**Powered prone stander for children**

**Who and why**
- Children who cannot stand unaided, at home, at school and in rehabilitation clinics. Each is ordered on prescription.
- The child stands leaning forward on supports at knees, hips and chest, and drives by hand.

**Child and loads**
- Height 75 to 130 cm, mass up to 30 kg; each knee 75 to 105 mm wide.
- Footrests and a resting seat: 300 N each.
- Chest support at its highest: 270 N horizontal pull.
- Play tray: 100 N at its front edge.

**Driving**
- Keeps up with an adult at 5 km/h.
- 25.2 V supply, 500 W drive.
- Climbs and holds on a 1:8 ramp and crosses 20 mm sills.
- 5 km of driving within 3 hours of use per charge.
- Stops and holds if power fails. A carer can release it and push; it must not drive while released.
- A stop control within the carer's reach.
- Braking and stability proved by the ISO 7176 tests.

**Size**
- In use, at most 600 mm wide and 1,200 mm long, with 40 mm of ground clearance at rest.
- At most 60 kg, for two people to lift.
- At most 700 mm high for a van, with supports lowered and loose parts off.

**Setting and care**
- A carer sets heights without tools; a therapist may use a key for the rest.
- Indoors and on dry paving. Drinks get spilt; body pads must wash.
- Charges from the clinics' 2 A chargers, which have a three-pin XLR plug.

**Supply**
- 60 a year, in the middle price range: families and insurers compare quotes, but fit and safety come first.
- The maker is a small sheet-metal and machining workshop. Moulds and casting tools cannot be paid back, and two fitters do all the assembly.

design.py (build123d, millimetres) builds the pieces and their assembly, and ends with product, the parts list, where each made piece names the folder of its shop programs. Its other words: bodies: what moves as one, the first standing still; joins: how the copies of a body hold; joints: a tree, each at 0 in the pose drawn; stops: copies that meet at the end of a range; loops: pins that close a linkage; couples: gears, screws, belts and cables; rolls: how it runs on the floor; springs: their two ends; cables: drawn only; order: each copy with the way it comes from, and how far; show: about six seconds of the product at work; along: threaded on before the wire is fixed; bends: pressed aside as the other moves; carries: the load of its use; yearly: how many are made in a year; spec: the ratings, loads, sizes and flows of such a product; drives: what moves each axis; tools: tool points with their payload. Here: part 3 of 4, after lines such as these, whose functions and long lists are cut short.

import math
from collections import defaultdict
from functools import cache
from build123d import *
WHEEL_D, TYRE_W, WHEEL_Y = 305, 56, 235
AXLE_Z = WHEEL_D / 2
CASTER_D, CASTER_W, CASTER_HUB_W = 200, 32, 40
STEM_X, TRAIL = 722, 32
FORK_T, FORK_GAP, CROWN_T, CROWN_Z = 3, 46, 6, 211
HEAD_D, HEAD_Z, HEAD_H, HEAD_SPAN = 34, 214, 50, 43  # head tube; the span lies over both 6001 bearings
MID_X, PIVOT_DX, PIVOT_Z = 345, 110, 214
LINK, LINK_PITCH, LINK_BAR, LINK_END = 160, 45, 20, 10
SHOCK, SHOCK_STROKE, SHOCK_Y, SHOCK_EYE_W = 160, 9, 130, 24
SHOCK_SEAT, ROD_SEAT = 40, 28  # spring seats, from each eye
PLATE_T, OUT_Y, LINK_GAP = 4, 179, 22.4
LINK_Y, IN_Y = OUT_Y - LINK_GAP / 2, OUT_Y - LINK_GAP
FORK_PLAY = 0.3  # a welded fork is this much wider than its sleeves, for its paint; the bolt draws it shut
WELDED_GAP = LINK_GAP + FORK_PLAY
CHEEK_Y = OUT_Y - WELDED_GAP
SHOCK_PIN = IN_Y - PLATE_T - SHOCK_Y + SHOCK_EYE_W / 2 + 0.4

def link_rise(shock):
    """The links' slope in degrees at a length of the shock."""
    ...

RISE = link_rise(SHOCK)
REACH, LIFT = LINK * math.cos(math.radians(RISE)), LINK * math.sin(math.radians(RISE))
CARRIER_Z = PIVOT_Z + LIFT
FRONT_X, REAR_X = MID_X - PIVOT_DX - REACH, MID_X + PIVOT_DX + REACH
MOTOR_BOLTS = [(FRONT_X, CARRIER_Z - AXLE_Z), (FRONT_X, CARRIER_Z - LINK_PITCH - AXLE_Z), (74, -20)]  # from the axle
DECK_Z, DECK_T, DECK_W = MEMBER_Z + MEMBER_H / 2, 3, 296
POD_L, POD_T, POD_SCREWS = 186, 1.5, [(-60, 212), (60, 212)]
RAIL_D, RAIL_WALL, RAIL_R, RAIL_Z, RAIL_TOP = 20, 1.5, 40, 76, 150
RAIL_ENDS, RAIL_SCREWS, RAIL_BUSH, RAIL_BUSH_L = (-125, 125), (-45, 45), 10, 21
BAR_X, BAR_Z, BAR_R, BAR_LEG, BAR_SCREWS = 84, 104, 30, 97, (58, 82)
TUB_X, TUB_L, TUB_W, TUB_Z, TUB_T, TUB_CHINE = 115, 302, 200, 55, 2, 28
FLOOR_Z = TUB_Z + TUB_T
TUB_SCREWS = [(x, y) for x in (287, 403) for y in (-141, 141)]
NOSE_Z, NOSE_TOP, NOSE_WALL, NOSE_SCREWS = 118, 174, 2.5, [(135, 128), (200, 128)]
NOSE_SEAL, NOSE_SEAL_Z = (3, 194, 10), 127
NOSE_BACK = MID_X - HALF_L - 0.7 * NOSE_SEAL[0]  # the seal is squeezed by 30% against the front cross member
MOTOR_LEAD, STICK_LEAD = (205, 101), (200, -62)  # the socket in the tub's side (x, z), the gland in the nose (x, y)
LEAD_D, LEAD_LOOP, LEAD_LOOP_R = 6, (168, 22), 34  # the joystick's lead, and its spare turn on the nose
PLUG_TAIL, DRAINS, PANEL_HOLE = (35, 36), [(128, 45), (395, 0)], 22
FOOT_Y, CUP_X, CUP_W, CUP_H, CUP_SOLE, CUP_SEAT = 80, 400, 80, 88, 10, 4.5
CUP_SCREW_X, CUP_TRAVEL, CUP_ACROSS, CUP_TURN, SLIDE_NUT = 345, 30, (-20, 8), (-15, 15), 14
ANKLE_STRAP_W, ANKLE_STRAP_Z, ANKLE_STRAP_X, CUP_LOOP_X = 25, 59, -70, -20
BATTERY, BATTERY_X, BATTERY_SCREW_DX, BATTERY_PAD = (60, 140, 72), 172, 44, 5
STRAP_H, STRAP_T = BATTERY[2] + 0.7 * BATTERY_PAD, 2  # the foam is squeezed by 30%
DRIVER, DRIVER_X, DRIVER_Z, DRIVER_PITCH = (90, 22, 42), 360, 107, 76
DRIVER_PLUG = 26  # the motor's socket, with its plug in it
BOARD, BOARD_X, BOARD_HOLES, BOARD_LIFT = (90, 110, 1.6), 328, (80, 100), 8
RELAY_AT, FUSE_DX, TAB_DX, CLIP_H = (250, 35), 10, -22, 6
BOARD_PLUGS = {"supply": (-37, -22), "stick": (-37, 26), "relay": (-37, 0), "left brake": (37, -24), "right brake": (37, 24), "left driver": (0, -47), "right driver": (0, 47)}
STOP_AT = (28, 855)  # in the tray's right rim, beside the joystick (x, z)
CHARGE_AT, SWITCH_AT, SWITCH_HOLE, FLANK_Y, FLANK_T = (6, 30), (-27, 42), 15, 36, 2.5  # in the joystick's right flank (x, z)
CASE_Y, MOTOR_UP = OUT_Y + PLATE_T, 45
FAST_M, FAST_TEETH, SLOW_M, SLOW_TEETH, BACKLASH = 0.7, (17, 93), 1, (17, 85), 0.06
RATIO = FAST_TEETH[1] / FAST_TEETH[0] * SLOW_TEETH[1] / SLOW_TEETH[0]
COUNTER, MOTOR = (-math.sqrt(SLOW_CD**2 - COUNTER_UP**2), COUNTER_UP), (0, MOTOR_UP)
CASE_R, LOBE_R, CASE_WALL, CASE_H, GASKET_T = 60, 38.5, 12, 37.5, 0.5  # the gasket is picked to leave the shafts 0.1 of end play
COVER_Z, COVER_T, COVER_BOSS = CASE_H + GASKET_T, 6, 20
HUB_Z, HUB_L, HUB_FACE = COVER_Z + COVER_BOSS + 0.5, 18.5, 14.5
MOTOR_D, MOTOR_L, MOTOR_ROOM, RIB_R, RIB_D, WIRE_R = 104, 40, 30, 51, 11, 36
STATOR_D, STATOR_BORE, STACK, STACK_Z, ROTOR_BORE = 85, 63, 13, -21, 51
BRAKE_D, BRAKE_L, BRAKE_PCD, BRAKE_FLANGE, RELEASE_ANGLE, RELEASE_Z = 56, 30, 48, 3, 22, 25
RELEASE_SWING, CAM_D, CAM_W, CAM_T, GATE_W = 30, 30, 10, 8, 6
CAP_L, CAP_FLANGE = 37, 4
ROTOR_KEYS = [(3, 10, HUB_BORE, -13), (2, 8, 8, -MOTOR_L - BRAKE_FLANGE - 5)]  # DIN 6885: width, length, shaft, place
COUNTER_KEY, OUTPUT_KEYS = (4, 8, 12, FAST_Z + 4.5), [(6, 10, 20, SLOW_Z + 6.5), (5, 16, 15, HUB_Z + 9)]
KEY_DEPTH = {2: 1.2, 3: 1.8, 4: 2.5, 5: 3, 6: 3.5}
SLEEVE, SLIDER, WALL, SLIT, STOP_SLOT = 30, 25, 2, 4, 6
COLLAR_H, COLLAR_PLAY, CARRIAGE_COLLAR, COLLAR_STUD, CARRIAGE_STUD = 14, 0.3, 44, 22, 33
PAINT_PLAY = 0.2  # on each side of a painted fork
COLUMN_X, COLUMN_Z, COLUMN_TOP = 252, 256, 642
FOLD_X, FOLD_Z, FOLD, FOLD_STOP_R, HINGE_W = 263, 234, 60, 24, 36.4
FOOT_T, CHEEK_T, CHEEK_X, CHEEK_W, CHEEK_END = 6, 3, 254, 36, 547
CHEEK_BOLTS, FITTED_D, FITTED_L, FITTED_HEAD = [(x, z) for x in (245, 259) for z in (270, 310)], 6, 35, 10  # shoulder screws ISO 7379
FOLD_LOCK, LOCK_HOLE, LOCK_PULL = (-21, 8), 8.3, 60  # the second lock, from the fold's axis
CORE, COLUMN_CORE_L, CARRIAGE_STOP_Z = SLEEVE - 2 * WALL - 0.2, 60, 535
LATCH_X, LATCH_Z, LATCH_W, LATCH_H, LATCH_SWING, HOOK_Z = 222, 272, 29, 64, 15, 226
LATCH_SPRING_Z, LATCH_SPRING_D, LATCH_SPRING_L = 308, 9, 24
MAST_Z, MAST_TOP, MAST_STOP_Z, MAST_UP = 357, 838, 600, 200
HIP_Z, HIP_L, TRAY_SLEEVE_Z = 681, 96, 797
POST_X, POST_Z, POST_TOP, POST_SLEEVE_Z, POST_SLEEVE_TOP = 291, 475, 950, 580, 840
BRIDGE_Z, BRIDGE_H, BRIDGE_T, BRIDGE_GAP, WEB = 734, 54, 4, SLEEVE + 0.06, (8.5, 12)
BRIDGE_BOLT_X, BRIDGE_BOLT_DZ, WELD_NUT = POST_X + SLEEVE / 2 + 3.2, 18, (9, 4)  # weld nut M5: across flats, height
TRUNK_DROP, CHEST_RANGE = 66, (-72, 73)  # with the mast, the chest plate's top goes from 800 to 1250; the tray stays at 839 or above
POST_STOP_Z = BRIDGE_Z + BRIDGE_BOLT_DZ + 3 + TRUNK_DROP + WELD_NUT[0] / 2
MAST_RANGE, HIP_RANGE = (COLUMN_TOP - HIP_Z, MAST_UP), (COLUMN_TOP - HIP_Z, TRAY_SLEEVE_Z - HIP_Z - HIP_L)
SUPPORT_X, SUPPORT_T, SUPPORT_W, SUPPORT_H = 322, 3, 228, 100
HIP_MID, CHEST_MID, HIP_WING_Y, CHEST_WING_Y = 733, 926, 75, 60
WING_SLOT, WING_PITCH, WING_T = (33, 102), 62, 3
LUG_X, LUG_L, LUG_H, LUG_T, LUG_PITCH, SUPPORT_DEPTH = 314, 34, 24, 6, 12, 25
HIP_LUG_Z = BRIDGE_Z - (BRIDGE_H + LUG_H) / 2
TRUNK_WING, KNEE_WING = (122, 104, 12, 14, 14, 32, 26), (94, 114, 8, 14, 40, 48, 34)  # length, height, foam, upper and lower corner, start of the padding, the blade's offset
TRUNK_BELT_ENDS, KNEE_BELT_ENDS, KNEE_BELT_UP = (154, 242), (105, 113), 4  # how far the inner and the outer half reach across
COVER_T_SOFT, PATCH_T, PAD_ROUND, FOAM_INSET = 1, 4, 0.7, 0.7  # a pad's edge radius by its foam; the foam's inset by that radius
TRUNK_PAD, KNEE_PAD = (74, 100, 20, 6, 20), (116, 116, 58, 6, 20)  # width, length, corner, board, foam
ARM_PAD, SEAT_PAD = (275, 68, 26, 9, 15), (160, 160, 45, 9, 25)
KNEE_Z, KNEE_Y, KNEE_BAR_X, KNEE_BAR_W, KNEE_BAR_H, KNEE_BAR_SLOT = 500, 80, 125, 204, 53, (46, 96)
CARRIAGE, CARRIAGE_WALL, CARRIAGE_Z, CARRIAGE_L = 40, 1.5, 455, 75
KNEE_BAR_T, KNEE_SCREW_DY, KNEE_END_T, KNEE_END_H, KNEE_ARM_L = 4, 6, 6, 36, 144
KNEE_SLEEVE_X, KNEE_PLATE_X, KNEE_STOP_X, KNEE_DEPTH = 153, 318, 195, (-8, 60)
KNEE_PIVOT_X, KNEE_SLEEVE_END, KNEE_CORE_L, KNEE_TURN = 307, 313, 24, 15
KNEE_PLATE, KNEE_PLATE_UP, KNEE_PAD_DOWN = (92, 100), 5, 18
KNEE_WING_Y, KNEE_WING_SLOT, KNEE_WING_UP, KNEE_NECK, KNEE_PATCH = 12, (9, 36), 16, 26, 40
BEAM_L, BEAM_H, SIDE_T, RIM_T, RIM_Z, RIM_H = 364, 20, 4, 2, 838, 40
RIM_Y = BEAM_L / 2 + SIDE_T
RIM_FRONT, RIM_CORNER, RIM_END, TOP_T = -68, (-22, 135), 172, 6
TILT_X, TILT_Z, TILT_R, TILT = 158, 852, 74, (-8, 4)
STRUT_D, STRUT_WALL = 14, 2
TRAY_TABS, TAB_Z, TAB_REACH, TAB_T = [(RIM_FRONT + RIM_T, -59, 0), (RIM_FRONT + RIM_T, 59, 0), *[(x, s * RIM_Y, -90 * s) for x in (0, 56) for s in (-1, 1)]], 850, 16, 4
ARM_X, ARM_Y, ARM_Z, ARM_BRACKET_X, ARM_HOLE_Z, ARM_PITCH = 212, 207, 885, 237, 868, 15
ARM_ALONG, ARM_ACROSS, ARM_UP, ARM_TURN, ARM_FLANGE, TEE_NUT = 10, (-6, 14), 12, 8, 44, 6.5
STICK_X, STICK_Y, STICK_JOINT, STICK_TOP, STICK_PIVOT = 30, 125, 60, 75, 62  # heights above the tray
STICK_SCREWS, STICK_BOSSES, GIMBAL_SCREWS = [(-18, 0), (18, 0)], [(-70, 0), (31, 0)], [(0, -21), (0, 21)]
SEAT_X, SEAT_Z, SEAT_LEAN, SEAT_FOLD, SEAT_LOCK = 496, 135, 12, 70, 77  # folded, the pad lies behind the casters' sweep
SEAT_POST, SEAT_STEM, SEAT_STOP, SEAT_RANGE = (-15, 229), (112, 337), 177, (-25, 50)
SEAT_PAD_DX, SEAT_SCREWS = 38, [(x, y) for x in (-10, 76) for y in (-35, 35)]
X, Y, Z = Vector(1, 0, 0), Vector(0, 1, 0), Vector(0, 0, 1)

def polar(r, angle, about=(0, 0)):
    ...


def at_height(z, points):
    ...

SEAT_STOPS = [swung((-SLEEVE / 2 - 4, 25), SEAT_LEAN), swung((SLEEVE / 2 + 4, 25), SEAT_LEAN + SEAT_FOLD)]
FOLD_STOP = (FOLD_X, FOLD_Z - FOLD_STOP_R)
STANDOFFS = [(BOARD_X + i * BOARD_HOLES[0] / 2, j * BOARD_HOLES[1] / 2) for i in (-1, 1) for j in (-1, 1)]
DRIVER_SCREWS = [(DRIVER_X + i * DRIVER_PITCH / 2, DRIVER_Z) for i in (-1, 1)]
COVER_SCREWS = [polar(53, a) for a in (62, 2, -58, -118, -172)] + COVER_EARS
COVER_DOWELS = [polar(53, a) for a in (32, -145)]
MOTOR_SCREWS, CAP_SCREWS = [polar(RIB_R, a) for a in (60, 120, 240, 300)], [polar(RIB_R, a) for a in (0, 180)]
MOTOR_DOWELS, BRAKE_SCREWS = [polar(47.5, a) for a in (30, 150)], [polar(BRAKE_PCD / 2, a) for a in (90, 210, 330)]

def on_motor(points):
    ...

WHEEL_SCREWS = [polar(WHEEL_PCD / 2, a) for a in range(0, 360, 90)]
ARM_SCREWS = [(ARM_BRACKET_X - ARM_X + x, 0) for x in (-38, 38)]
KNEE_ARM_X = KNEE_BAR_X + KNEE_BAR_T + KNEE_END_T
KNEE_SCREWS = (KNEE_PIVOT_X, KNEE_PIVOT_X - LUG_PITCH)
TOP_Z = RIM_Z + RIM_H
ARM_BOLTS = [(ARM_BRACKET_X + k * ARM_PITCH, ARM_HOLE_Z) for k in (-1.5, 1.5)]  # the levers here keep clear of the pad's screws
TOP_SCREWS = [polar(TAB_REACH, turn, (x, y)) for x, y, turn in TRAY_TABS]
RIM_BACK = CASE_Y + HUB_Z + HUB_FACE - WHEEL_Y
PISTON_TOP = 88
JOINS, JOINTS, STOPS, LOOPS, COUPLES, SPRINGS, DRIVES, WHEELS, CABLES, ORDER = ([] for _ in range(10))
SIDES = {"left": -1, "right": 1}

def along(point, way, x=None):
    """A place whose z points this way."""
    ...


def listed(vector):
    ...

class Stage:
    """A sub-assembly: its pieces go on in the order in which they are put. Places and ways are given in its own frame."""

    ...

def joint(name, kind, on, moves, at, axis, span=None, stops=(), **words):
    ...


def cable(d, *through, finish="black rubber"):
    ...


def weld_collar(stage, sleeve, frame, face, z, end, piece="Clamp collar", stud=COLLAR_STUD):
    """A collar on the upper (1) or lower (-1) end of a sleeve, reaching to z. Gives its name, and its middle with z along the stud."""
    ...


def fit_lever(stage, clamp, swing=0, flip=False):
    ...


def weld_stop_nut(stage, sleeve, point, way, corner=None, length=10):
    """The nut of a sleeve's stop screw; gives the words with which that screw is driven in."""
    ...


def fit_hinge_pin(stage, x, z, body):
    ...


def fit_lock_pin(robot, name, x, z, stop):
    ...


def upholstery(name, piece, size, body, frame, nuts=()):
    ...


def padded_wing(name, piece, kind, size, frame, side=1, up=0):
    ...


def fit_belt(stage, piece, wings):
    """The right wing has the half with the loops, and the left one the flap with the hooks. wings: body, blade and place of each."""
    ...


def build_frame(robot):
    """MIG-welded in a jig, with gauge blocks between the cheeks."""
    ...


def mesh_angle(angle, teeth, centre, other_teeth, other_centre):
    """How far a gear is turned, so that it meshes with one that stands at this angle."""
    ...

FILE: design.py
def build_gearmotor(side, s):
    carrier, wheel, counter, rotor = (f"{side} {body}" for body in ("front carrier", "wheel", "countershaft", "rotor"))
    unit = Stage(f"{side} gearmotor", carrier, along((0, s * CASE_Y, AXLE_Z), Y * s, X * -s))

    def handed(points):
        return [(-s * x, y) for x, y in points]

    def key(stage, width, length, shaft, z, place=Location(), body=None):
        return stage.put(f"Key {width}x{width}x{length}", place * Pos(shaft / 2 - KEY_DEPTH[width], 0, z), Plane(place).x_dir, 8, body)

    centre = handed([COUNTER])[0]
    counter_turn = mesh_angle(0, SLOW_TEETH[1], (0, 0), SLOW_TEETH[0], centre)
    counter_at = Pos(*centre) * Rot(0, 0, counter_turn)
    motor_at = Pos(*MOTOR)
    rotor_at = motor_at * Rot(0, 0, mesh_angle(counter_turn, FAST_TEETH[1], centre, FAST_TEETH[0], MOTOR))

    case = unit.put(f"Gear case {side}", Location())
    lay = Stage(f"{side} countershaft", counter, unit.frame * counter_at)
    countershaft = lay.put("Countershaft", Location())
    key(lay, *COUNTER_KEY)
    first = lay.put("First gear", Location(), -Z, 25, press=countershaft)
    lay.bearing("608", Pos(0, 0, CASE_WALL - 7), -Z, (carrier, None), (counter, countershaft))
    lay.bearing("608", Pos(0, 0, COVER_Z), Z, (carrier, None), (counter, countershaft))
    out = Stage(f"{side} output", wheel, unit.frame)
    shaft = out.put("Output shaft", Location())
    key(out, *OUTPUT_KEYS[0])
    last = out.put("Output gear", Location(), travel=55, press=shaft)
    out.bearing("6903", Pos(0, 0, CASE_WALL - 7), -Z, (carrier, None), (wheel, shaft))
    out.bearing("6003", Pos(0, 0, COVER_Z), Z, (carrier, None), (wheel, shaft), 45)
    pinion = unit.copy("Rotor shaft", rotor_at, rotor)
    unit.bearing("6000", rotor_at, -Z, (carrier, case), (rotor, pinion))
    unit.step([pinion], Z, 100)  # pressed home against its pinion, while the inner ring is supported
    key(unit, *ROTOR_KEYS[0], rotor_at, rotor)
    spindle = Stage(f"{side} rotor", rotor, unit.frame * rotor_at)
    drum = spindle.put("Rotor hub", Location(), glue=pinion)
    magnets = spindle.put("Magnet ring", Pos(0, 0, STACK_Z), -Z, 30, glue=drum)
    unit.mount(spindle, -Z, 60)
    unit.bearing("608", motor_at * Pos(0, 0, -MOTOR_ROOM - 7), -Z, (carrier, None), (rotor, pinion))  # the pinion's end rests on the anvil
    train = Stage(f"{side} gears", counter, unit.frame)  # the output gear runs under the countershaft's outer bearing, so both shafts go in together
    train.mount(lay, Z, 0)
    train.mount(out, -Vector(centre).normalized(), 30)
    unit.mount(train, Z, 45)
    for x, y in handed(COVER_DOWELS):
        unit.put("Dowel 4x12", Pos(x, y, CASE_H - 7), press=case)
    unit.put("Gasket", Pos(0, 0, CASE_H + GASKET_T / 2) * Rot(0, 90 + 90 * s, 0), Z, 45)
    lid = Stage(f"{side} gear cover", carrier, unit.frame * Pos(0, 0, COVER_Z))
    cover = lid.put(f"Gear cover {side}", Location())
    lid.put("Shaft seal", Pos(0, 0, COVER_BOSS) * Rot(180, 0, 0), Z, press=cover)
    unit.mount(lid, Z, 45)
    unit.drive_in("Cap screw M4x16", at_height(COVER_Z + COVER_T, handed(COVER_SCREWS)), Z)

    for x, y in on_motor(MOTOR_DOWELS):
        unit.put("Dowel 4x12", Pos(x, y, -5), -Z, press=case)
    shell = Stage(f"{side} stator", carrier, unit.frame * motor_at)
    housing = shell.put("Motor housing", Location())
    stator, *_ = shell.step([shell.copy(piece, place) for piece, place in (("Stator", Pos(0, 0, STACK_Z)), ("Winding", Pos(0, 0, STACK_Z + STACK)), ("Winding", Pos(0, 0, STACK_Z) * Rot(180, 0, 0)), ("Hall board", Pos(0, 0, STACK_Z - 5.5)))], Z, 35)
    JOINS.append([stator, housing, "glue"])
    unit.mount(shell, -Z, 65)
    unit.drive_in("Cap screw M4x45", at_height(-MOTOR_L, on_motor(MOTOR_SCREWS)), -Z)
    key(unit, *ROTOR_KEYS[1], rotor_at, rotor)
    back = Pos(0, 0, -MOTOR_L) * Rot(0, 180, 0)
    pivot, handle = (*MOTOR, -MOTOR_L - RELEASE_Z), handed([polar(1, RELEASE_ANGLE)])[0]
    brake, _, cam = unit.step([unit.copy("Brake body", motor_at * back), unit.copy("Brake disc", rotor_at * Pos(0, 0, -MOTOR_L) * Rot(180, 0, 0), rotor), unit.copy("Brake cam", along(pivot, Z, handle), f"{side} release")], -Z, 25)
    unit.drive_in("Cap screw M3x35", at_height(-MOTOR_L - BRAKE_L, on_motor(BRAKE_SCREWS)), -Z)
    unit.put(f"Brake cap {side}", motor_at * Pos(0, 0, -MOTOR_L), -Z)
    unit.drive_in("Button screw M4x12", at_height(-MOTOR_L - CAP_FLANGE, on_motor(CAP_SCREWS)), -Z)
    joint(f"{side} release", "hinge", carrier, f"{side} release", unit.point(*pivot), -Y, (0, RELEASE_SWING), [(cam, brake)] * 2, holds_by=[cam, brake])
    key(unit, *OUTPUT_KEYS[1], body=wheel)
    unit.put("Wheel hub", Pos(0, 0, HUB_Z), body=wheel)
    unit.drive_in("Large washer M6", [(0, 0, HUB_Z + HUB_L)], Z, body=wheel)
    unit.drive_in("Button screw M6x12", [(0, 0, HUB_Z + HUB_L + 1.6)], Z, body=wheel)

    for body, at in ((wheel, (0, 0)), (counter, centre), (rotor, MOTOR)):
        joint(body, "hinge", carrier, body, unit.point(*at, 0), -Y)
    COUPLES.append({"follows": counter, "drive": wheel, "ratio": -SLOW_TEETH[1] / SLOW_TEETH[0], "between": [countershaft, last]})
    COUPLES.append({"follows": rotor, "drive": counter, "ratio": -FAST_TEETH[1] / FAST_TEETH[0], "between": [pinion, first]})
    DRIVES.append({"joint": wheel, "by": [stator, magnets], "rated": round(0.8 * RATIO * 0.9), "peak": round(1.6 * RATIO * 0.9), "speed": round(2900 * 6 / RATIO), "brake": True})
    return unit, unit.frame * along(pivot, handle)


def build_caster(side, s):
    carrier, swivel, wheel = f"{side} rear carrier", f"{side} swivel", f"{side} caster"
    unit = Stage(f"{side} caster", carrier, Pos(0, s * (OUT_Y - WELDED_GAP / 2), 0))
    head = unit.put("Head tube", Pos(STEM_X, 0, HEAD_Z))
    plates = [unit.put("Caster plate", Pos(REAR_X, i * (WELDED_GAP + PLATE_T) / 2, CARRIER_Z), -X, weld=head) for i in (-s, s)]
    unit.put("Caster bridge", Pos(REAR_X + 52, 0, CARRIER_Z + 3), weld=plates)
    unit.put("Shock ear", Pos(REAR_X, -s * (WELDED_GAP / 2 + PLATE_T), CARRIER_Z - LINK_PITCH / 2) * Rot(90 - 90 * s, 0, 0), Y * -s, weld=plates[0])
    fork = Stage(f"{side} fork", swivel, unit.frame * Pos(STEM_X, 0, 0))
    crown = fork.put("Fork crown", Pos(0, 0, CROWN_Z - CROWN_T))
    for i in (-1, 1):
        fork.put("Fork leg", Pos(0, i * (FORK_GAP + FORK_T) / 2, CASTER_D / 2), Y * i, weld=crown)
    fork.put("Caster stem", Pos(0, 0, CROWN_Z - CROWN_T), -Z, 60)
    fork.put("Stem collar", Pos(0, 0, CROWN_Z), travel=55)
    unit.bearing("6001", Pos(STEM_X, 0, HEAD_Z), -Z, (carrier, head), (swivel, None))
    unit.put("Stem spacer", Pos(STEM_X, 0, HEAD_Z + 8), travel=50, body=swivel)
    unit.bearing("6001", Pos(STEM_X, 0, HEAD_Z + HEAD_SPAN - 8), Z, (carrier, head), (swivel, None))
    unit.mount(fork, -Z, 55)
    unit.drive_in("Stem washer", [(STEM_X, 0, HEAD_Z + HEAD_SPAN)], Z, body=swivel)
    unit.drive_in("Button screw M6x12", [(STEM_X, 0, HEAD_Z + HEAD_SPAN + 1.6)], Z, body=swivel)
    unit.put("Head cap", Pos(STEM_X, 0, HEAD_Z + HEAD_H), press=head)
    axle, half = (STEM_X + TRAIL, 0, CASTER_D / 2), CASTER_HUB_W / 2
    hub = Stage(f"{side} caster wheel", wheel, unit.frame * along(axle, -Y, X))
    rim, tyre = hub.step([hub.copy("Caster rim", Location()), hub.copy("Caster tyre", Location())], Z, 0)
    hub.bearing("608", Pos(0, 0, -half), -Z, (wheel, rim), (swivel, None))
    hub.put("Axle spacer", Pos(0, 0, 7 - half), body=swivel)
    hub.bearing("608", Pos(0, 0, half - 7), Z, (wheel, rim), (swivel, None))
    for i in (-1, 1):
        hub.put("Axle collar", along((0, 0, i * half), Z * i), body=swivel)
    unit.mount(hub, -Z, 130)
    leg = FORK_GAP / 2 + FORK_T
    unit.drive_in("Hex bolt M8x65", [(axle[0], s * leg, axle[2])], Y * s, body=swivel)
    unit.drive_in("Locknut M8", [(axle[0], -s * leg, axle[2])], Y * -s, body=swivel)
    joint(swivel, "hinge", carrier, swivel, unit.point(STEM_X, 0, HEAD_Z + HEAD_SPAN / 2), Z)
    joint(wheel, "hinge", swivel, wheel, unit.point(*axle), -Y)
    WHEELS.append([wheel, tyre])
    return unit


def build_corner(robot, side, s, end):
    """One wheel's carrier, links and shock are bolted up on the bench, and then hung on the chassis by two bolts. end: -1 at the front, 1 at the rear."""
    corner = f"{side} {'front' if end < 0 else 'rear'}"
    carrier, damper, rod, outward = f"{corner} carrier", f"{corner} damper", f"{corner} rod", Y * s
    inner = [Vector(MID_X + end * PIVOT_DX, 0, PIVOT_Z - drop) for drop in (0, LINK_PITCH)]
    outer = [p + Vector(end * REACH, 0, LIFT) for p in inner]
    run, stroke, axis = (outer[0] - inner[0]).normalized(), (inner[0] - outer[1]).normalized(), Y * -end
    rise = link_rise(SHOCK - SHOCK_STROKE) - RISE
    cheek_y, plate_y = CHEEK_Y - PLATE_T, (IN_Y if end < 0 else CHEEK_Y) - PLATE_T

    def at(p, y):
        return p + outward * y

    def bolt(stage, length, points, y):
        stage.drive_in("Washer M8", [at(p, y) for p in points], outward)
        stage.drive_in(f"Hex bolt M8x{length}", [at(p, y + 1.6) for p in points], outward)

    def nut(stage, points, y, washer=False):
        if washer:
            stage.drive_in("Washer M8", [at(p, y) for p in points], -outward, 16)
        stage.drive_in("Locknut M8", [at(p, y - 1.6 * washer) for p in points], -outward, 16)

    arms = []
    for level, root in zip(("upper", "lower"), inner):
        body = f"{corner} {level} link"
        arm = Stage(body, body, along(at(root, LINK_Y), run.cross(Y), run))
        link = arm.put("Link", Location())
        for x, owner in ((0, "chassis"), (LINK, carrier)):
            for i in (-1, 1):
                arm.put("Bush", along((x, i * LINK_BAR / 2, 0), Y * i), travel=12, press=link)
            arm.put("Pivot sleeve", along((x, -LINK_GAP / 2, 0), Y), body=owner)
        arms.append(arm)
        joint(body, "hinge", "chassis", body, at(root, LINK_Y), axis, (0, rise) if level == "upper" else None)
    joint(carrier, "hinge", f"{corner} upper link", carrier, at(outer[0], LINK_Y), axis)
    LOOPS.append({"between": [f"{corner} lower link", carrier], "at": listed(at(outer[1], LINK_Y)), "axis": listed(axis)})

    shock = Stage(f"{corner} shock", damper, along(at(outer[1], SHOCK_Y), stroke, Y.cross(stroke)))
    parts = shock.step([shock.copy("Damper body", Location()), shock.copy("Damper rod", Pos(0, 0, SHOCK) * Rot(180, 0, 0), rod), shock.copy("Shock spring", Pos(0, 0, SHOCK_SEAT))], Z, 0)
    for z, y, owner in ((0, plate_y, carrier), (SHOCK, cheek_y, "chassis")):
        shock.put("Shock pin", along((0, s * (y - SHOCK_Y), z), -outward), outward, 30, owner)
    joint(damper, "hinge", carrier, damper, shock.point(0, 0, 0), axis)
    joint(f"{corner} shock", "slide", damper, rod, shock.point(0, 0, PISTON_TOP), -stroke, (0, SHOCK_STROKE), [parts[:2]] * 2)
    LOOPS.append({"between": [rod, "chassis"], "at": shock.point(0, 0, SHOCK), "axis": listed(axis)})
    SPRINGS.append({"copy": parts[2], "from": [damper, shock.point(0, 0, SHOCK_SEAT)], "to": [rod, shock.point(0, 0, SHOCK - ROD_SEAT)]})

    if end < 0:  # the gearmotor's three bolts are the pegs on which the rest is stacked
        unit, handle = build_gearmotor(side, s)
        bench, spare = Stage(corner, carrier, steps=unit.steps), Vector(MOTOR_BOLTS[2][0], 0, AXLE_Z + MOTOR_BOLTS[2][1])
        bolt(bench, 90, [outer[1]], CASE_Y + CASE_WALL)
        bolt(bench, 55, [outer[0], spare], CASE_Y + CASE_WALL)
        bench.put("Motor plate", Pos(0, s * (OUT_Y + PLATE_T / 2), AXLE_Z), -outward, 85)
        for arm in arms:
            bench.mount(arm, -outward, 80)
        bench.put("Pivot sleeve", along(at(spare, IN_Y), outward), -outward, 80)
        bench.put("Motor plate", Pos(0, s * (IN_Y - PLATE_T / 2), AXLE_Z), -outward, 60)
        nut(bench, [outer[0], spare], plate_y)
        bench.mount(shock, -outward, 55)
        nut(bench, [outer[1]], plate_y - SHOCK_PIN, True)
        bench.put("Brake lever", handle, travel=20, body=f"{side} release")
    else:
        bench = Stage(corner, carrier, steps=build_caster(side, s).steps)
        bench.mount(arms[0], -run, 45)
        bolt(bench, 45, [outer[0]], CASE_Y)
        nut(bench, [outer[0]], plate_y)
        bench.mount(arms[1], -run, 45)
        bench.mount(shock, stroke, 45)
        bolt(bench, 80, [outer[1]], CASE_Y)
        nut(bench, [outer[1]], plate_y - SHOCK_PIN - FORK_PLAY - 3)
    robot.mount(bench, run, 60)
    bolt(robot, 45, [inner[1]], CASE_Y)
    nut(robot, [inner[1]], cheek_y)
    bolt(robot, 80, [inner[0]], CASE_Y)
    nut(robot, [inner[0]], cheek_y - SHOCK_PIN, True)

    if end < 0:
        wheel, place = f"{side} wheel", along((0, s * WHEEL_Y, AXLE_Z), outward, X * -s)
        _, tyre = robot.step([robot.copy("Drive rim", place, wheel), robot.copy("Drive tyre", place, wheel)], outward, 70)
        robot.drive_in("Button screw M6x16", [(x, s * (WHEEL_Y + RIM_BACK + 8), AXLE_Z + z) for x, z in WHEEL_SCREWS], outward, body=wheel)
        WHEELS.append([wheel, tyre])


TRAY_CLIP = Vector(STICK_X + 65, STICK_Y, TOP_Z - TOP_T)
FUSE_AT = Vector(BATTERY_X + FUSE_DX, 0, FLOOR_Z + STRAP_H + STRAP_T)

def build_tub(robot):
    tub = Stage("tub", "chassis")
    shell = tub.put("Tub", Location())
    tub.put("Tub front", Pos(TUB_X, 0, 0), -X, weld=shell)
    tub.put("Tub back", Pos(TUB_X + TUB_L - TUB_T, 0, 0), X, weld=shell)
    for s in (-1, 1):
        for x, z in NOSE_SCREWS:
            tub.put("Weld nut", along((x, s * (TUB_W / 2 - TUB_T), z), Y * -s), travel=10, weld=shell)
    bumper = Stage("front bar", "chassis", Pos(BAR_X, 0, BAR_Z))
    bar = bumper.put("Front bar", Location())
    for s in (-1, 1):
        for x in BAR_SCREWS:
            bumper.put("Rail bush", along((x, s * TUB_W / 2, 0), Y * s), travel=25, weld=bar)
    for s in (-1, 1):
        bumper.put("Rail plug", along((BAR_LEG, s * (TUB_W + RAIL_D) / 2, 0), X), travel=12, press=bar)
    tub.mount(bumper, -X, 80)
    for s in (-1, 1):
        tub.drive_in("Button screw M6x30", [(BAR_X + x, s * (TUB_W / 2 + RAIL_BUSH_L), BAR_Z) for x in BAR_SCREWS], Y * s)
        tub.drive_in("Locknut M6", [(BAR_X + x, s * (TUB_W / 2 - TUB_T), BAR_Z) for x in BAR_SCREWS], Y * -s)
        tub.put("Motor plug", along((MOTOR_LEAD[0], s * TUB_W / 2, MOTOR_LEAD[1]), Y * s, X))
        tub.put("Panel nut", along((MOTOR_LEAD[0], s * (TUB_W / 2 - TUB_T), MOTOR_LEAD[1]), Y * -s), travel=18)
    tub.drive_in("Standoff", at_height(FLOOR_Z, STANDOFFS), Z)
    tub.drive_in("Button screw M3x5", at_height(TUB_Z, STANDOFFS), -Z)
    tub.put("Control board", Pos(BOARD_X, 0, FLOOR_Z + BOARD_LIFT), travel=90)
    tub.drive_in("Button screw M3x5", at_height(FLOOR_Z + BOARD_LIFT + BOARD[2], STANDOFFS), Z)
    for s in (-1, 1):
        tub.put("Motor driver", Pos(DRIVER_X, s * (TUB_W / 2 - TUB_T), DRIVER_Z) * Rot(90 - 90 * s, 0, 0), Z, 60)
        tub.drive_in("Button screw M4x10", [(x, s * TUB_W / 2, z) for x, z in DRIVER_SCREWS], Y * s)
    tub.put("Main relay", Pos(*RELAY_AT, FLOOR_Z), travel=90)
    tub.drive_in("Button screw M4x10", [(RELAY_AT[0] + TAB_DX, RELAY_AT[1], TUB_Z)], -Z)
    tub.drive_in("Locknut M4", [(RELAY_AT[0] + TAB_DX, RELAY_AT[1], FLOOR_Z + 2)], Z)
    tub.put("Battery", Pos(BATTERY_X, 0, FLOOR_Z), travel=90)
    clamp = Stage("battery strap", "chassis")
    strap = clamp.put("Battery strap", Pos(BATTERY_X, 0, FLOOR_Z))
    clamp.put("Fuse holder", Pos(FUSE_AT))
    clamp.drive_in("Button screw M4x10", [FUSE_AT + Vector(TAB_DX, 0, -STRAP_T)], -Z)
    clamp.drive_in("Locknut M4", [FUSE_AT + Vector(TAB_DX, 0, 2)], Z)
    clamp.put("Battery pad", Pos(BATTERY_X, 0, FLOOR_Z + STRAP_H - BATTERY_PAD), -Z, 80, glue=strap)
    tub.mount(clamp, Z, 90)
    tub.drive_in("Button screw M5x12", [(BATTERY_X + i * BATTERY_SCREW_DX, 0, TUB_Z) for i in (-1, 1)], -Z)
    tub.drive_in("Locknut M5", [(BATTERY_X + i * BATTERY_SCREW_DX, 0, FLOOR_Z + 2) for i in (-1, 1)], Z, 90)
    nose = Stage("nose", "chassis")
    cover = nose.put("Nose cover", Location())
    nose.put("Cable gland", Pos(*STICK_LEAD, NOSE_TOP), travel=12)
    nose.put("Gland nut", along((*STICK_LEAD, NOSE_TOP - NOSE_WALL), -Z), travel=60)
    nose.put("Nose seal", Pos(NOSE_BACK, 0, NOSE_SEAL_Z), X, glue=cover)
    tub.mount(nose, Z, 50)
    for s in (-1, 1):
        tub.drive_in("Button screw M5x10", [(x, s * (TUB_W / 2 + 0.2 + NOSE_WALL), z) for x, z in NOSE_SCREWS], Y * s)
    robot.mount(tub, -Z, 125)
    robot.drive_in("Button screw M5x10", at_height(DECK_Z - TUB_T, TUB_SCREWS), -Z)


def build_trim(robot, side, s):
    robot.put("Side pod", Pos(MID_X, 0, 0) * Rot(0, 0, 90 - 90 * s), Z, 115)
    robot.drive_in("Button screw M4x6", [(MID_X + x, s * (CHEEK_Y - PLATE_T - POD_T), z) for x, z in POD_SCREWS], Y * -s)
    guard = Stage(f"{side} rail", "chassis", Pos(MID_X, s * (CASE_Y + RAIL_D / 2), RAIL_Z))
    rail = guard.put("Side rail", Location())
    for x in RAIL_SCREWS:
        guard.put("Rail bush", along((x, -s * RAIL_D / 2, 0), Y * s), travel=25, weld=rail)
    for x in RAIL_ENDS:
        guard.put("Rail plug", Pos(x, 0, RAIL_TOP - RAIL_Z), press=rail)
    robot.mount(guard, -Z, 90)
    robot.drive_in("Button screw M6x35", [(MID_X + x, s * (CASE_Y + RAIL_BUSH_L), RAIL_Z) for x in RAIL_SCREWS], Y * s)
    robot.drive_in("Locknut M6", [(MID_X + x, s * OUT_Y, RAIL_Z) for x in RAIL_SCREWS], Y * -s)


def build_ankle(robot, side, s, deck):
    """One screw clamps the cup: it slides across in the deck, and the cup slides and turns under its washer."""
    slider, body, at = f"{side} ankle nut", f"{side} ankle", Vector(CUP_SCREW_X, s * FOOT_Y, DECK_Z + DECK_T)
    nut = robot.put("Slide nut", Pos(at - Z * DECK_T), -Z, 20, slider)
    robot.reroute(-Z * DECK_T, Y * s * (LINK_Y - FOOT_Y - 4), -Z * 90)  # it goes in at the gutter's end
    cup = robot.put("Heel cup", Pos(CUP_X, at.Y, at.Z), travel=100, body=body)
    (washer,) = robot.drive_in("Large washer M6", [at + Z * CUP_SEAT], Z, 100, slider)
    (screw,) = robot.drive_in("Button screw M6x16", [at + Z * (CUP_SEAT + 1.6)], Z, 100, slider)
    robot.thread_in("Ankle strap", Pos(CUP_X, at.Y, at.Z + ANKLE_STRAP_Z), cup, body)
    joint(f"{body} width", "slide", "chassis", slider, at, Y * s, CUP_ACROSS, [(nut, deck)] * 2, holds_by=[nut, deck])
    joint(body, "turn-slide", slider, body, at, -X, about=listed(Z * s), range={"slide": [0, CUP_TRAVEL], "turn": list(CUP_TURN)}, holds_by=[washer, cup])


def build_knee(robot, side, s, bar):
    arm_body, slider, body, y = f"{side} knee arm", f"{side} knee sleeve", f"{side} knee", s * KNEE_Y
    arm = Stage(arm_body, arm_body)
    end = arm.put("Knee arm end", Pos(KNEE_ARM_X - KNEE_END_T, y, KNEE_Z))
    tube = arm.put("Knee arm", along((KNEE_ARM_X, y, KNEE_Z), X, Z), weld=end)
    slide, frame = Stage(slider, slider), along((KNEE_SLEEVE_X, y, KNEE_Z), X, Z)
    sleeve = slide.put("Knee sleeve", frame)
    stop_screw = weld_stop_nut(slide, sleeve, (KNEE_STOP_X, y, KNEE_Z - SLEEVE / 2), -Z)
    clamp = fit_lever(slide, weld_collar(slide, sleeve, frame, -X, 0, -1), flip=s > 0)
    slide.put("Knee core", along((KNEE_SLEEVE_END - KNEE_CORE_L, y, KNEE_Z), X, Y), travel=30)
    knee, z, back, half = Stage(body, body), KNEE_Z + KNEE_PLATE_UP, KNEE_PLATE_X + SUPPORT_T, SLEEVE / 2 + PAINT_PLAY
    plate = knee.put("Knee plate", Pos(KNEE_PLATE_X, y, z))
    legs = [knee.put("Knee leg", along((KNEE_PIVOT_X, y, KNEE_Z + i * half), Z * i, X), -X, weld=plate) for i in (-1, 1)]
    patch = knee.put("Knee patch", along((back, y, z), X, Y), glue=plate)  # the pad peels off here
    wings = {}
    for hand, i in SIDES.items():
        name, at = f"{body} {hand} wing", Vector(back, y + i * KNEE_WING_Y, z)
        stage, blade, stud = padded_wing(name, f"Knee wing {hand}", "Knee wing", KNEE_WING, Pos(at), i, KNEE_WING_UP)
        knee.mount(stage, X, 30)
        nuts = knee.drive_in("Locknut M6", [(KNEE_PLATE_X, at.Y, z + j * WING_PITCH / 2) for j in (-1, 1)], -X, body=name)
        wings[i] = name, blade, Pos(at + Z * KNEE_BELT_UP)
        joint(name, "slide", body, name, at, Y * i, [end - KNEE_WING_Y for end in KNEE_WING_SLOT], [(stud, plate)] * 2, holds_by=[nuts[0], plate])
    pad, board = upholstery(f"{body} pad", "Knee pad", KNEE_PAD, body, along((back + PATCH_T, y, KNEE_Z - KNEE_PAD_DOWN), X, Y))
    knee.mount(pad, -Z, 110)
    knee.reroute(X * 0.5, -Z * 110)
    JOINS.append([board, patch, "glue"])
    fit_belt(knee, "Knee strap", wings)
    slide.mount(knee, X, 40)
    turn_screws = [slide.drive_in("Button screw M5x12", [(x, y, KNEE_Z + i * (half + SUPPORT_T)) for x in KNEE_SCREWS], Z * i)[1] for i in (-1, 1)]
    arm.mount(slide, X, 150)
    (stop,) = arm.drive_in(*stop_screw, body=slider)
    robot.mount(arm, Y * s, 80)
    screws = robot.drive_in("Button screw M5x10", [(KNEE_BAR_X, y + s * i * KNEE_SCREW_DY, KNEE_Z) for i in (-1, 1)], -X, body=arm_body)
    span = (KNEE_BAR_SLOT[0] + KNEE_SCREW_DY - KNEE_Y, KNEE_BAR_SLOT[1] - KNEE_SCREW_DY - KNEE_Y)
    joint(f"{body} width", "slide", "knee carriage", arm_body, (KNEE_BAR_X, y, KNEE_Z), Y * s, span, [(screw, bar) for screw in screws], holds_by=[screws[0], bar])
    joint(f"{body} depth", "slide", arm_body, slider, (KNEE_STOP_X, y, KNEE_Z), X, KNEE_DEPTH, [(stop, tube)] * 2, holds_by=[clamp, tube])
    # All four screws are slackened to set the angle, and then drawn tight.
    joint(f"{body} turn", "hinge", slider, body, (KNEE_PIVOT_X, y, KNEE_Z), Z * s, (-KNEE_TURN, KNEE_TURN), [(turn_screws[1], legs[1])] * 2, holds_by=[turn_screws[1], legs[1]])


def build_column(robot, feet):
    """Cheeks, tube and core are reamed together in a jig, with the latch closed and the tube pressed onto its foot; four fitted bolts then carry the moment in shear."""
    column, frame = Stage("column", "column"), Pos(COLUMN_X, 0, 0)
    tube = column.put("Column tube", frame)
    stop_screw = weld_stop_nut(column, tube, (COLUMN_X, SLEEVE / 2, MAST_STOP_Z), Y, length=8)
    top = column.put("Carriage stop", Pos(COLUMN_X + SLEEVE / 2, 0, CARRIAGE_STOP_Z), X, weld=tube)
    top_clamp = fit_lever(column, weld_collar(column, tube, frame, -X, COLUMN_TOP, 1))
    carriage, place = Stage("knee carriage", "knee carriage"), Pos(CHEEK_X, 0, CARRIAGE_Z)
    sleeve = carriage.put("Knee carriage", place)
    boom = carriage.put("Knee boom", along((KNEE_BAR_X + KNEE_BAR_T, 0, KNEE_Z), X, Z), -X, weld=sleeve)
    bar = carriage.put("Knee bar", Pos(KNEE_BAR_X, 0, KNEE_Z), -X, weld=boom)
    clamp = fit_lever(carriage, weld_collar(carriage, sleeve, place, Y, 0, -1, "Carriage collar", CARRIAGE_STUD))
    column.mount(carriage, -Z, 290)
    slider = Stage("mast", "mast")
    mast = slider.put("Mast", frame)
    slider.put("Mast glide", frame * Pos(0, 0, MAST_Z), -Z, 20, glue=mast)
    column.mount(slider, -Z, MAST_TOP - COLUMN_Z + 10)
    (mast_stop,) = column.drive_in(*stop_screw)
    column.put("Column core", Pos(COLUMN_X, 0, COLUMN_Z), -Z, 70)
    side = SLEEVE / 2 + CHEEK_T
    cheeks = [column.put("Column cheek", Pos(FOLD_X, s * (side - CHEEK_T / 2), FOLD_Z), -Z, 110) for s in (-1, 1)]
    bolts = column.drive_in("Fitted screw", [(x, -side, z) for x, z in CHEEK_BOLTS], -Y, 48)
    column.drive_in("Locknut M5", [(x, side, z) for x, z in CHEEK_BOLTS], Y)
    robot.mount(column, Z, 70)
    fit_hinge_pin(robot, FOLD_X, FOLD_Z, "chassis")
    stop = robot.put("Spring pin", along((FOLD_STOP[0], 0, FOLD_STOP[1]), Y), travel=45, press=feet)
    catch = Stage("latch", "latch")
    latch = catch.put("Latch", Pos(LATCH_X, 0, LATCH_Z))
    seat = Vector(COLUMN_X - SLEEVE / 2, 0, LATCH_SPRING_Z)
    spring = catch.put("Latch spring", along(seat - X * LATCH_SPRING_L, X))
    robot.mount(catch, -X, 50)
    robot.reroute(-Z * 0.7, -X * 50)
    robot.put("Spring pin", along((LATCH_X, 0, LATCH_Z), Y), travel=45, body="column", press=cheeks)
    SPRINGS.append({"copy": spring, "from": ["latch", listed(seat - X * LATCH_SPRING_L)], "to": ["column", listed(seat)]})
    fit_lock_pin(robot, "fold pin", FOLD_X + FOLD_LOCK[0], FOLD_Z + FOLD_LOCK[1], cheeks[1])
    # Folding takes two actions, the pin and the latch. With the knee carriage at its top stop, the knee pads then lie just over the rear shocks.
    joint("fold", "hinge", "chassis", "column", (FOLD_X, 0, FOLD_Z), Y, (0, FOLD), [(tube, feet[0]), (cheeks[0], stop)], after={"seat pin": LOCK_PULL, "seat fold": SEAT_FOLD, "fold pin": LOCK_PULL, "latch": LATCH_SWING}, holds_by=[latch, feet[0]])
    joint("latch", "hinge", "column", "latch", (LATCH_X, 0, LATCH_Z), Y, (0, LATCH_SWING), [(latch, feet[0]), (latch, tube)])
    span = (CHEEK_BOLTS[1][1] + FITTED_HEAD / 2 - CARRIAGE_Z, CARRIAGE_STOP_Z - CARRIAGE_Z - CARRIAGE_L)
    joint("knee height", "slide", "column", "knee carriage", (CHEEK_X, 0, KNEE_Z), Z, span, [(clamp, bolts[1]), (sleeve, top)], holds_by=[clamp, cheeks[1]])
    joint("mast", "slide", "column", "mast", (COLUMN_X, 0, MAST_STOP_Z), Z, MAST_RANGE, [(mast, mast_stop)] * 2, holds_by=[top_clamp, mast])
    for hand, s in SIDES.items():
        build_knee(robot, hand, s, bar)
    return top_clamp, mast


def pad_support(stage, plate, z, wing_y):
    """The two sliding wings and the belt of the hip or the chest support."""
    wings = {}
    for side, s in SIDES.items():
        body, place = f"{side} {stage.name} wing", Pos(SUPPORT_X + SUPPORT_T, s * wing_y, z)
        blade_stage, blade, stud = padded_wing(body, "Trunk wing", "Trunk wing", TRUNK_WING, place * Rot(90 - 90 * s, 0, 0))
        stage.mount(blade_stage, X, 140)
        nuts = stage.drive_in("Locknut M6", [(SUPPORT_X, s * wing_y, z + i * WING_PITCH / 2) for i in (-1, 1)], -X, body=body)
        wings[s] = body, blade, place
        joint(body, "slide", stage.body, body, (SUPPORT_X, s * wing_y, z), Y * s, [end - wing_y for end in WING_SLOT], [(stud, plate)] * 2, holds_by=[nuts[0], plate])
    fit_belt(stage, "Trunk strap", wings)


def front_pad(stage, plate, z):
    back = SUPPORT_X + SUPPORT_T
    patch = stage.put("Pad patch", along((back, 0, z), X, Y), glue=plate)  # one half sticks to the plate, the other to the pad, which peels off
    pad, board = upholstery(f"{stage.name} pad", "Trunk pad", TRUNK_PAD, stage.body, along((back + PATCH_T, 0, z), X, Y))
    stage.mount(pad, X, 30)
    JOINS.append([board, patch, "glue"])


def build_support(stage, name, on, half, lug_z, z, wing_y):
    """The hip or the chest plate, on two slotted legs, with its pads."""
    support, outside = Stage(name, name), half + LUG_T + PAINT_PLAY
    plate = support.put(f"{name.title()} plate", Pos(SUPPORT_X, 0, z))
    legs = [support.put("Support leg", along((LUG_X, s * outside, lug_z), Y * s, X), -X, weld=plate) for s in (-1, 1)]
    stage.mount(support, X, 70)
    screws = [stage.drive_in("Button screw M5x8", [(LUG_X - x, s * (outside + SUPPORT_T), lug_z) for x in (0, LUG_PITCH)], Y * s, body=on) for s in (-1, 1)]
    joint(f"{name} depth", "slide", on, name, (LUG_X, 0, lug_z), X, (0, SUPPORT_DEPTH), [(screw, legs[0]) for screw in screws[0]], holds_by=[screws[0][0], legs[0]])
    padding = Stage(name, name, steps=stage.steps)
    front_pad(padding, plate, z)
    pad_support(padding, plate, z, wing_y)


def build_mast(robot, column_clamp, mast):
    slider, front, rear = Stage("hip slider", "hip slider"), Pos(COLUMN_X, 0, HIP_Z), Pos(POST_X, 0, 0)
    sleeve = slider.put("Hip sleeve", front)
    slider.put("Hip web", Pos(COLUMN_X + SLEEVE / 2, 0, BRIDGE_Z), X, weld=sleeve)
    bridges = [slider.put("Hip bridge", Pos(COLUMN_X, s * (BRIDGE_GAP + BRIDGE_T) / 2, BRIDGE_Z), Y * s, weld=sleeve) for s in (-1, 1)]
    collars = [weld_collar(slider, sleeve, front, -X, z, end) for z, end in ((0, -1), (HIP_L, 1))]
    lower, upper = [fit_lever(slider, clamp, 28, flip) for clamp, flip in zip(collars, (True, False))]
    trunk = Stage("trunk", "trunk")
    guide = trunk.put("Post sleeve", rear)
    hip_lugs = [trunk.put("Hip lug", along((LUG_X, s * SLEEVE / 2, HIP_LUG_Z), Y * s, X), weld=guide) for s in (-1, 1)]
    post_screw = weld_stop_nut(trunk, guide, (POST_X + SLEEVE / 2, 0, POST_STOP_Z), X, Y)
    stop_nut = trunk.steps[-1]["put"][0]
    post_clamp = fit_lever(trunk, weld_collar(trunk, guide, rear, X, POST_SLEEVE_Z, -1), 40, True)
    top = Stage("chest post", "chest post")
    post = top.put("Chest post", rear)
    for s in (-1, 1):
        top.put("Chest lug", along((LUG_X, s * SLIDER / 2, CHEST_MID), Y * s, X), weld=post)
    top.put("Post plug", Pos(POST_X, 0, POST_TOP), travel=15, press=post)
    trunk.mount(top, Z, 380)
    (stop,) = trunk.drive_in(*post_screw)
    slider.mount(trunk, X, 70)
    jaw, heights = BRIDGE_GAP / 2 + BRIDGE_T, (BRIDGE_Z - BRIDGE_BOLT_DZ, BRIDGE_Z + BRIDGE_BOLT_DZ)
    bolts = slider.drive_in("Button screw M6x50", [(BRIDGE_BOLT_X, -jaw, z) for z in heights], -Y)
    slider.drive_in("Locknut M6", [(BRIDGE_BOLT_X, jaw, z) for z in heights], Y)
    build_support(slider, "hip", "trunk", SLEEVE / 2, HIP_LUG_Z, HIP_MID, HIP_WING_Y)
    build_support(slider, "chest", "chest post", SLIDER / 2, CHEST_MID, CHEST_MID, CHEST_WING_Y)
    robot.mount(slider, Z, 370)
    tray_clamp = build_tray(robot, mast)
    joint("hip height", "slide", "mast", "hip slider", (COLUMN_X, 0, HIP_MID), Z, HIP_RANGE, [(lower, column_clamp), (upper, tray_clamp)], holds_by=[upper, mast])
    joint("trunk drop", "slide", "hip slider", "trunk", (POST_X, 0, BRIDGE_Z), Z, (-TRUNK_DROP, 0), [(stop_nut, bolts[1]), (hip_lugs[0], bridges[0])], holds_by=[bridges[0], guide])
    joint("chest height", "slide", "trunk", "chest post", (POST_X, 0, POST_STOP_Z), Z, CHEST_RANGE, [(post, stop)] * 2, holds_by=[post_clamp, post])


def build_joystick():
    unit = Stage("joystick", "tray", Pos(STICK_X, STICK_Y, TOP_Z))
    bowl = unit.put("Joystick bowl", Location())
    unit.put("Charge socket", along((CHARGE_AT[0], FLANK_Y, CHARGE_AT[1]), Y), travel=25)
    unit.put("Panel nut", along((CHARGE_AT[0], FLANK_Y - FLANK_T, CHARGE_AT[1]), -Y))
    unit.reroute(-Y * 25, Z * 50)
    unit.put("Main switch", along((SWITCH_AT[0], FLANK_Y, SWITCH_AT[1]), Y, X), travel=22, snap=bowl)
    top = Stage("joystick lid", "tray", unit.frame)
    lid = top.put("Joystick lid", Location())
    base, stick, boot = (top.copy(piece, Pos(0, 0, z), body) for piece, z, body in (("Gimbal", STICK_PIVOT, None), ("Stick", STICK_PIVOT, "stick"), ("Stick boot", STICK_TOP, None)))
    top.step([base], -Z, 30)
    top.drive_in("Countersunk screw M3x8", at_height(STICK_TOP, GIMBAL_SCREWS), Z)
    top.step([boot], Z, 30)
    top.step([stick], Z, 30)
    JOINS.append([boot, lid, "glue"])  # on its adhesive ring
    top.put("Keypad", Pos(-56, 0, STICK_TOP), glue=lid)
    unit.mount(top, Z, 30)
    unit.drive_in("Tapping screw 2.9x13", at_height(STICK_JOINT - 5, STICK_BOSSES), -Z, 60)
    joint("stick", "ball", "tray", "stick", unit.point(0, 0, STICK_PIVOT), Z, (-15, 15), holds_by=[base, stick])  # it springs back to the middle, and doesn't twist
    return unit


def build_armrest(head, side, s, plate):
    """Two hand levers in crossed slots set its depth and height; two screws, under the pad, its width and angle."""
    body, slider, holder = (f"{side} armrest{part}" for part in ("", " nuts", " bracket"))
    at = Vector(ARM_BRACKET_X, s * RIM_Y, ARM_HOLE_Z)
    nuts = [head.put("Slide nut", along((x, s * (RIM_Y - SIDE_T), z), Y * s, Z), Y * -s, 10, slider) for x, z in ARM_BOLTS]
    bracket = head.put("Armrest bracket", Pos(at) * Rot(0, 0, 90 - 90 * s), Y * s, body=holder)
    bolt, _ = [head.put("Clamping lever", along((x, s * (RIM_Y + 3), z), Y * s, -Z), travel=15, body=slider) for x, z in ARM_BOLTS]
    pad, _ = upholstery(body, "Armrest", ARM_PAD, body, Pos(ARM_X, s * ARM_Y, ARM_Z), ARM_SCREWS)
    head.mount(pad, Z, 60)
    screw, _ = head.drive_in("Button screw M5x12", [pad.point(x, y, -3) for x, y in ARM_SCREWS], -Z, body=body)
    joint(f"{body} depth", "slide", "mast", slider, at, X, (-ARM_ALONG, ARM_ALONG), [(nuts[0], plate)] * 2, holds_by=[nuts[0], plate])
    joint(f"{body} height", "slide", slider, holder, at, Z, (0, ARM_UP), [(bolt, bracket)] * 2, holds_by=[bolt, bracket])
    joint(body, "turn-slide", holder, body, (at.X, s * ARM_Y, ARM_Z), Y * s, about=listed(Z * s), range={"slide": list(ARM_ACROSS), "turn": [-ARM_TURN, ARM_TURN]}, holds_by=[screw, bracket])


def build_tray(robot, mast):
    head, frame, sides = Stage("tray frame", "mast"), Pos(COLUMN_X, 0, 0), {}
    sleeve = head.put("Tray sleeve", frame)
    beam = head.put("Tray beam", along((COLUMN_X, 0, MAST_TOP + BEAM_H / 2), -Y, X), Z, weld=sleeve)
    for s in (-1, 1):
        sides[s] = head.put("Tray side", Pos(TILT_X, s * (RIM_Y - SIDE_T / 2), TILT_Z), Y * s, weld=beam)
        for x in (TILT_X, TILT_X - TILT_R):
            head.put("Weld nut", along((x, s * (RIM_Y - SIDE_T), TILT_Z), Y * -s), travel=10, weld=sides[s])
    head.put("Tray strut", along((TILT_X, 0, TOP_Z - TOP_T - STRUT_D / 2), -Y, X), Z, weld=sides.values())
    clamp = fit_lever(head, weld_collar(head, sleeve, frame, -X, TRAY_SLEEVE_Z, -1), 20, True)
    JOINS.append([clamp, mast, "clamp"])  # with its lever open, the tray lifts off
    tray = Stage("tray", "tray")
    rim = tray.put("Tray rim", Location())
    for x, y, turn in TRAY_TABS:
        tray.put("Tray tab", Pos(x, y, TAB_Z) * Rot(0, 0, turn))
        tray.drive_in("Button screw M4x6", [(*polar(-RIM_T, turn, (x, y)), TAB_Z)], polar(-1, turn))
    tray.put("Stop button", along((STOP_AT[0], RIM_Y + RIM_T, STOP_AT[1]), Y))
    tray.put("Panel nut", along((STOP_AT[0], RIM_Y, STOP_AT[1]), -Y), travel=32)
    top = tray.put("Tray top", Pos(0, 0, TOP_Z - TOP_T))
    tray.put("Cable clip", along(TRAY_CLIP, -Z, X), glue=top)
    tray.drive_in("Button screw M4x10", at_height(TOP_Z, TOP_SCREWS), Z)
    tray.mount(build_joystick(), Z, 30)
    tray.drive_in("Tapping screw 4.2x16", [(STICK_X + x, STICK_Y + y, TOP_Z - TOP_T) for x, y in STICK_SCREWS], -Z)
    head.mount(tray, Z, 60)
    for side, s in SIDES.items():
        screws = head.drive_in("Button screw M5x10", [(TILT_X - x, s * (RIM_Y + RIM_T), TILT_Z) for x in (0, TILT_R)], Y * s)
        build_armrest(head, side, s, sides[s])
    robot.mount(head, Z, 170)
    joint("tray tilt", "hinge", "mast", "tray", (TILT_X, 0, TILT_Z), Y, TILT, [(rim, screws[1])] * 2, holds_by=[screws[1], rim])
    return clamp


def build_seat(robot, brackets):
    stops = [robot.put("Spring pin", along((SEAT_X + x, 0, SEAT_Z + z), Y), travel=45, press=brackets) for x, z in SEAT_STOPS]
    post = Stage("seat post", "seat post", Pos(SEAT_X, 0, SEAT_Z) * Rot(0, SEAT_LEAN, 0))
    tube = post.put("Seat post", Location())
    stop_screw = weld_stop_nut(post, tube, (0, SLEEVE / 2, SEAT_STOP), Y)
    clamp = fit_lever(post, weld_collar(post, tube, Location(), X, SEAT_POST[1], 1), 40, True)
    seat, top = Stage("seat", "seat"), Vector(post.point(0, 0, SEAT_STEM[1]))
    stem = seat.put("Seat stem", post.frame)
    seat.put("Seat plate", Pos(top), weld=stem)
    pad, _ = upholstery("seat pad", "Seat", SEAT_PAD, "seat", Pos(top + Vector(SEAT_PAD_DX, 0, SUPPORT_T)), [(x - SEAT_PAD_DX, y) for x, y in SEAT_SCREWS])
    seat.mount(pad, Z, 30)
    seat.drive_in("Button screw M5x12", [top + Vector(x, y, 0) for x, y in SEAT_SCREWS], -Z)
    post.mount(seat, Z, 130)
    (stop,) = post.drive_in(*stop_screw)
    robot.mount(post, Vector(post.way(Z)), 110)
    fit_hinge_pin(robot, SEAT_X, SEAT_Z, "chassis")
    pin = fit_lock_pin(robot, "seat pin", *post.point(0, 0, SEAT_LOCK)[::2], brackets[1])
    joint("seat fold", "hinge", "chassis", "seat post", (SEAT_X, 0, SEAT_Z), Y, (0, SEAT_FOLD), [(tube, end) for end in stops], after={"seat pin": LOCK_PULL}, holds_by=[pin, tube])
    joint("seat height", "slide", "seat post", "seat", post.point(0, 0, SEAT_STOP), post.way(Z), SEAT_RANGE, [(stem, stop)] * 2, holds_by=[clamp, stem])


# Supply: the 25.2 V battery feeds everything through the fuse holder on its strap, which also carries the negative bar.
# Drive rail, 25.2 V, 26 A at most: 30 A fuse, main relay, each driver, and back to the bar, in 2.5 mm2 (4 mm2 before the relay).
# Each driver draws 13 A at most from this rail, and gives its motor 12 A rated and 24 A for starting and climbing kerbs.
# The drivers are set to 8 A for braking and reversing, and the brakes give 0.5 N m: either stops the stander at 0.3 g at most, where 0.47 g would tip it.
# The board ramps the speeds, and keeps speed times rate of turn under 0.15 g.
# It also holds a speed limit, set by stopping tests; the keypad's faster key ends there until the carer enters a code.
# Control rail, 25.2 V, 1 A: 3 A fuse in the holder, a 0.35 mm2 pair to the board, up the joystick's lead to the main switch, and back to the board's 1 A fuse.
# The board makes 5 V (0.1 A) from it for its microcontroller and the joystick. With the main switch off, or the lead parted, nothing draws current.
# Coil rail, 25.2 V, 0.9 A: from the main switch through the stop button and down the lead; the board switches the main relay and each 9 W brake on the low side.
# The stop button drops the relay and both brakes. A released brake opens its own coil's lead; the board senses that, and will not drive.
# Each motor: three 1.5 mm2 phases and five Hall wires from its driver, and the brake pair from the board, in one lead, potted in the housing and plugged into the tub.
# Each driver takes speed, direction and enable from the board.
# The joystick's lead has ten cores of 0.25 mm2: battery, switched battery, coil rail, ground, 5 V, two axes, keys, lamps and the charger's inhibit line.
# Both axes give 0.5 to 4.5 V; a broken core reads outside that window, and the board stops. A 2 A charger feeds the battery through the same lead.
# The lead is gripped at the tray and at the nose, and its spare turn lies on the nose: it is some 150 mm longer than the raised mast needs.
def lay_cables(robot):
    base = "chassis"

    def plug(name):
        x, y = BOARD_PLUGS[name]
        return Vector(BOARD_X + x, y, FLOOR_Z + BOARD_LIFT + BOARD[2])

    def to_board(name):
        return base, plug(name), -Z

    shaft = BATTERY_X + BATTERY[0] / 2 + 9  # leads go up and down behind the battery
    for side, s in SIDES.items():
        carrier, z = f"{side} front carrier", AXLE_Z + MOTOR_UP - WIRE_R
        face, inlet = s * (TUB_W / 2 - TUB_T - DRIVER[1] - 5), Vector(MOTOR_LEAD[0], s * (TUB_W / 2 - 14), MOTOR_LEAD[1])
        socket = Vector(DRIVER_X - DRIVER[0] / 2 - DRIVER_PLUG, s * (TUB_W / 2 - TUB_T - DRIVER[1] / 2), MOTOR_LEAD[1])
        cable(7, (carrier, (0, s * (CASE_Y + STACK_Z - 5.5), z), Y * -s), (carrier, (0, s * (CASE_Y - MOTOR_L - 18), z), Y * -s), (carrier, (12, s * 104, z - 28), (0.5, 0, -1)),
              (base, (95, s * 134, 78), X), (base, (MOTOR_LEAD[0] - PLUG_TAIL[0], s * (TUB_W / 2 + PLUG_TAIL[1]), MOTOR_LEAD[1]), X))
        cable(5, (base, inlet, Y * -s), (base, (inlet.X + 22, s * 74, inlet.Z), X), (base, socket, X))
        cable(2, (base, inlet - Z * 6, Y * -s), (base, (inlet.X + 26, s * 66, 92), X), (base, (DRIVER_X - 10, s * 36, 94), X), to_board(f"{side} brake"))
        cable(3.5, (base, (RELAY_AT[0] + 14, RELAY_AT[1] + s * 6, 78), X), (base, (DRIVER_X - 38, 12 + s * 18, 100), (0.5, 0.5 * s, 0.6)), (base, (DRIVER_X - 21, face, DRIVER_Z), Y * s), finish="red rubber")
        cable(3.5, (base, FUSE_AT + Vector(-6, s * 18, 8), Y * s), (base, (shaft - 16, s * 48, 142), X), (base, (shaft, s * 50, 120), -Z), (base, (240, s * 52, 102), X), (base, (DRIVER_X - 29, face, DRIVER_Z), Y * s))
        cable(3, (base, (DRIVER_X + 20, face, DRIVER_Z), Y * -s), (base, (DRIVER_X + 6, s * 46, DRIVER_Z - 8), (-1, 0, -1)), to_board(f"{side} driver"))
    port = Vector(shaft - 1, -42, FLOOR_Z + 18)
    for i, finish in ((1, "red rubber"), (-1, "black rubber")):
        cable(4.5, (base, port + Y * 4 * i, X), (base, port + Vector(14, 4 * i, 14), Z), (base, (shaft, 4 * i - 38, 122), Z), (base, FUSE_AT + Vector(14, 4 * i - 36, 18), -X), (base, FUSE_AT + Vector(5 * i, -18, 18), Y), finish=finish)
    cable(4.5, (base, FUSE_AT + Vector(5, 18, 18), Y), (base, (shaft - 10, 33, 146), (1, 0, -0.5)), (base, (shaft, 34, 116), -Z), (base, (RELAY_AT[0] - 14, RELAY_AT[1], 80), X), finish="red rubber")
    cable(3, (base, FUSE_AT + Vector(11, -10, 12), X), (base, (shaft, -22, 126), -Z), (base, (240, -24, 96), X), (base, plug("supply") + Vector(-11, -2, 22), X), to_board("supply"), finish="red rubber")
    cable(2, (base, (RELAY_AT[0], RELAY_AT[1] - 6, FLOOR_Z + 30), Z), (base, (272, 14, 100), (1, -0.6, 0)), to_board("relay"))
    stick = Vector(STICK_X, STICK_Y, TOP_Z)
    splice, switch = stick + Z * 18, stick + Vector(SWITCH_AT[0], FLANK_Y - 19, SWITCH_AT[1])  # the lead's cores fan out in the joystick's bowl
    cable(2, ("tray", stick + Vector(-50, 0, STICK_TOP), -Z), ("tray", stick + Vector(-38, 0, STICK_PIVOT - 6), X), ("tray", stick + Vector(-14, 0, STICK_PIVOT - 6), X))
    cable(3, ("tray", splice, Z), ("tray", stick + Z * (STICK_PIVOT - 16), Z))
    cable(2, ("tray", splice, Z), ("tray", stick + Vector(CHARGE_AT[0], FLANK_Y - 22, CHARGE_AT[1]), Y))
    for i in (-1, 1):
        cable(1.6, ("tray", splice, Z), ("tray", switch + Vector(8, -10, 3.5 * i - 4), (-1, 0.4, 0.6)), ("tray", switch + Z * 3.5 * i, Y), finish="red rubber")
        cable(1.6, ("tray", (STOP_AT[0] + 4 * i, RIM_Y + RIM_T - 30, STOP_AT[1]), -Y), ("tray", stick + Vector(1.2 * i, 4.3, -TOP_T - 2), Z), ("tray", splice + Vector(1.2 * i, 4.3, -4), Z), ("tray", splice + Z * 4, (0, -1, 1)), finish="red rubber")
    hang = Vector(128, STICK_Y, 785)
    robot.put("Cable plug", Pos(hang), -Z, body="lead plug")
    joint("lead plug", "ball", "tray", "lead plug", hang + Z * 42, Z, slack=True)
    cable(LEAD_D, ("tray", splice, -Z), ("tray", stick - Z * (TOP_T + 2), -Z), ("tray", stick + Vector(19, 0, -27), X), ("tray", TRAY_CLIP - Z * CLIP_H, X), ("lead plug", hang + Z * 42, -Z), ("lead plug", hang + Z, -Z))
    gland, lying = Vector(*STICK_LEAD, NOSE_TOP), NOSE_TOP + LEAD_D / 2 + 0.5
    turn = [(base, (*polar(LEAD_LOOP_R, a, LEAD_LOOP), lying + lift), (*polar(1, a - 90), climb)) for a, lift, climb in ((0, 14, -0.5), (-90, 0, 0), (-180, 0, 0), (-270, 0, 0), (-360, 0, 0))]
    cable(LEAD_D, ("lead plug", hang - Z, -Z), ("lead plug", hang - Z * 42, -Z), ("column", (185, 70, 620), (0.3, -0.4, -1)), ("column", (185, 28, 520), -Z), ("column", (125, 45, 380), -Z), (base, (180, 56, 232), (0.5, 0, -1)), *turn,
          (base, gland + Vector(4, 42, 24), (0, -0.4, 1)), (base, gland + Vector(2, 20, 43), -Y), (base, gland + Z * 22, -Z), (base, gland - Z * 12, -Z),
          (base, (shaft, -62, 126), -Z), (base, (236, -56, 101), (1, 0.5, 0)), (base, plug("stick") + Vector(-12, -18, 34), (0.6, 1, 0)), to_board("stick"))


def build():
    robot = Stage("robot", "chassis", steps=ORDER)
    deck, feet, brackets = build_frame(robot)
    build_tub(robot)
    for side, s in SIDES.items():
        for end in (-1, 1):
            build_corner(robot, side, s, end)
        build_trim(robot, side, s)
    for side, s in SIDES.items():
        build_ankle(robot, side, s, deck)
    build_mast(robot, *build_column(robot, feet))
    build_seat(robot, brackets)
    lay_cables(robot)


BLUE, GREY, DARK, BLACK = "#3f8fd8 paint", "#686c70 paint", "#45474c paint", "#1b1c1e plastic"
NAVY, PALE = "#2b323e fabric", "#a4a3a6 fabric"
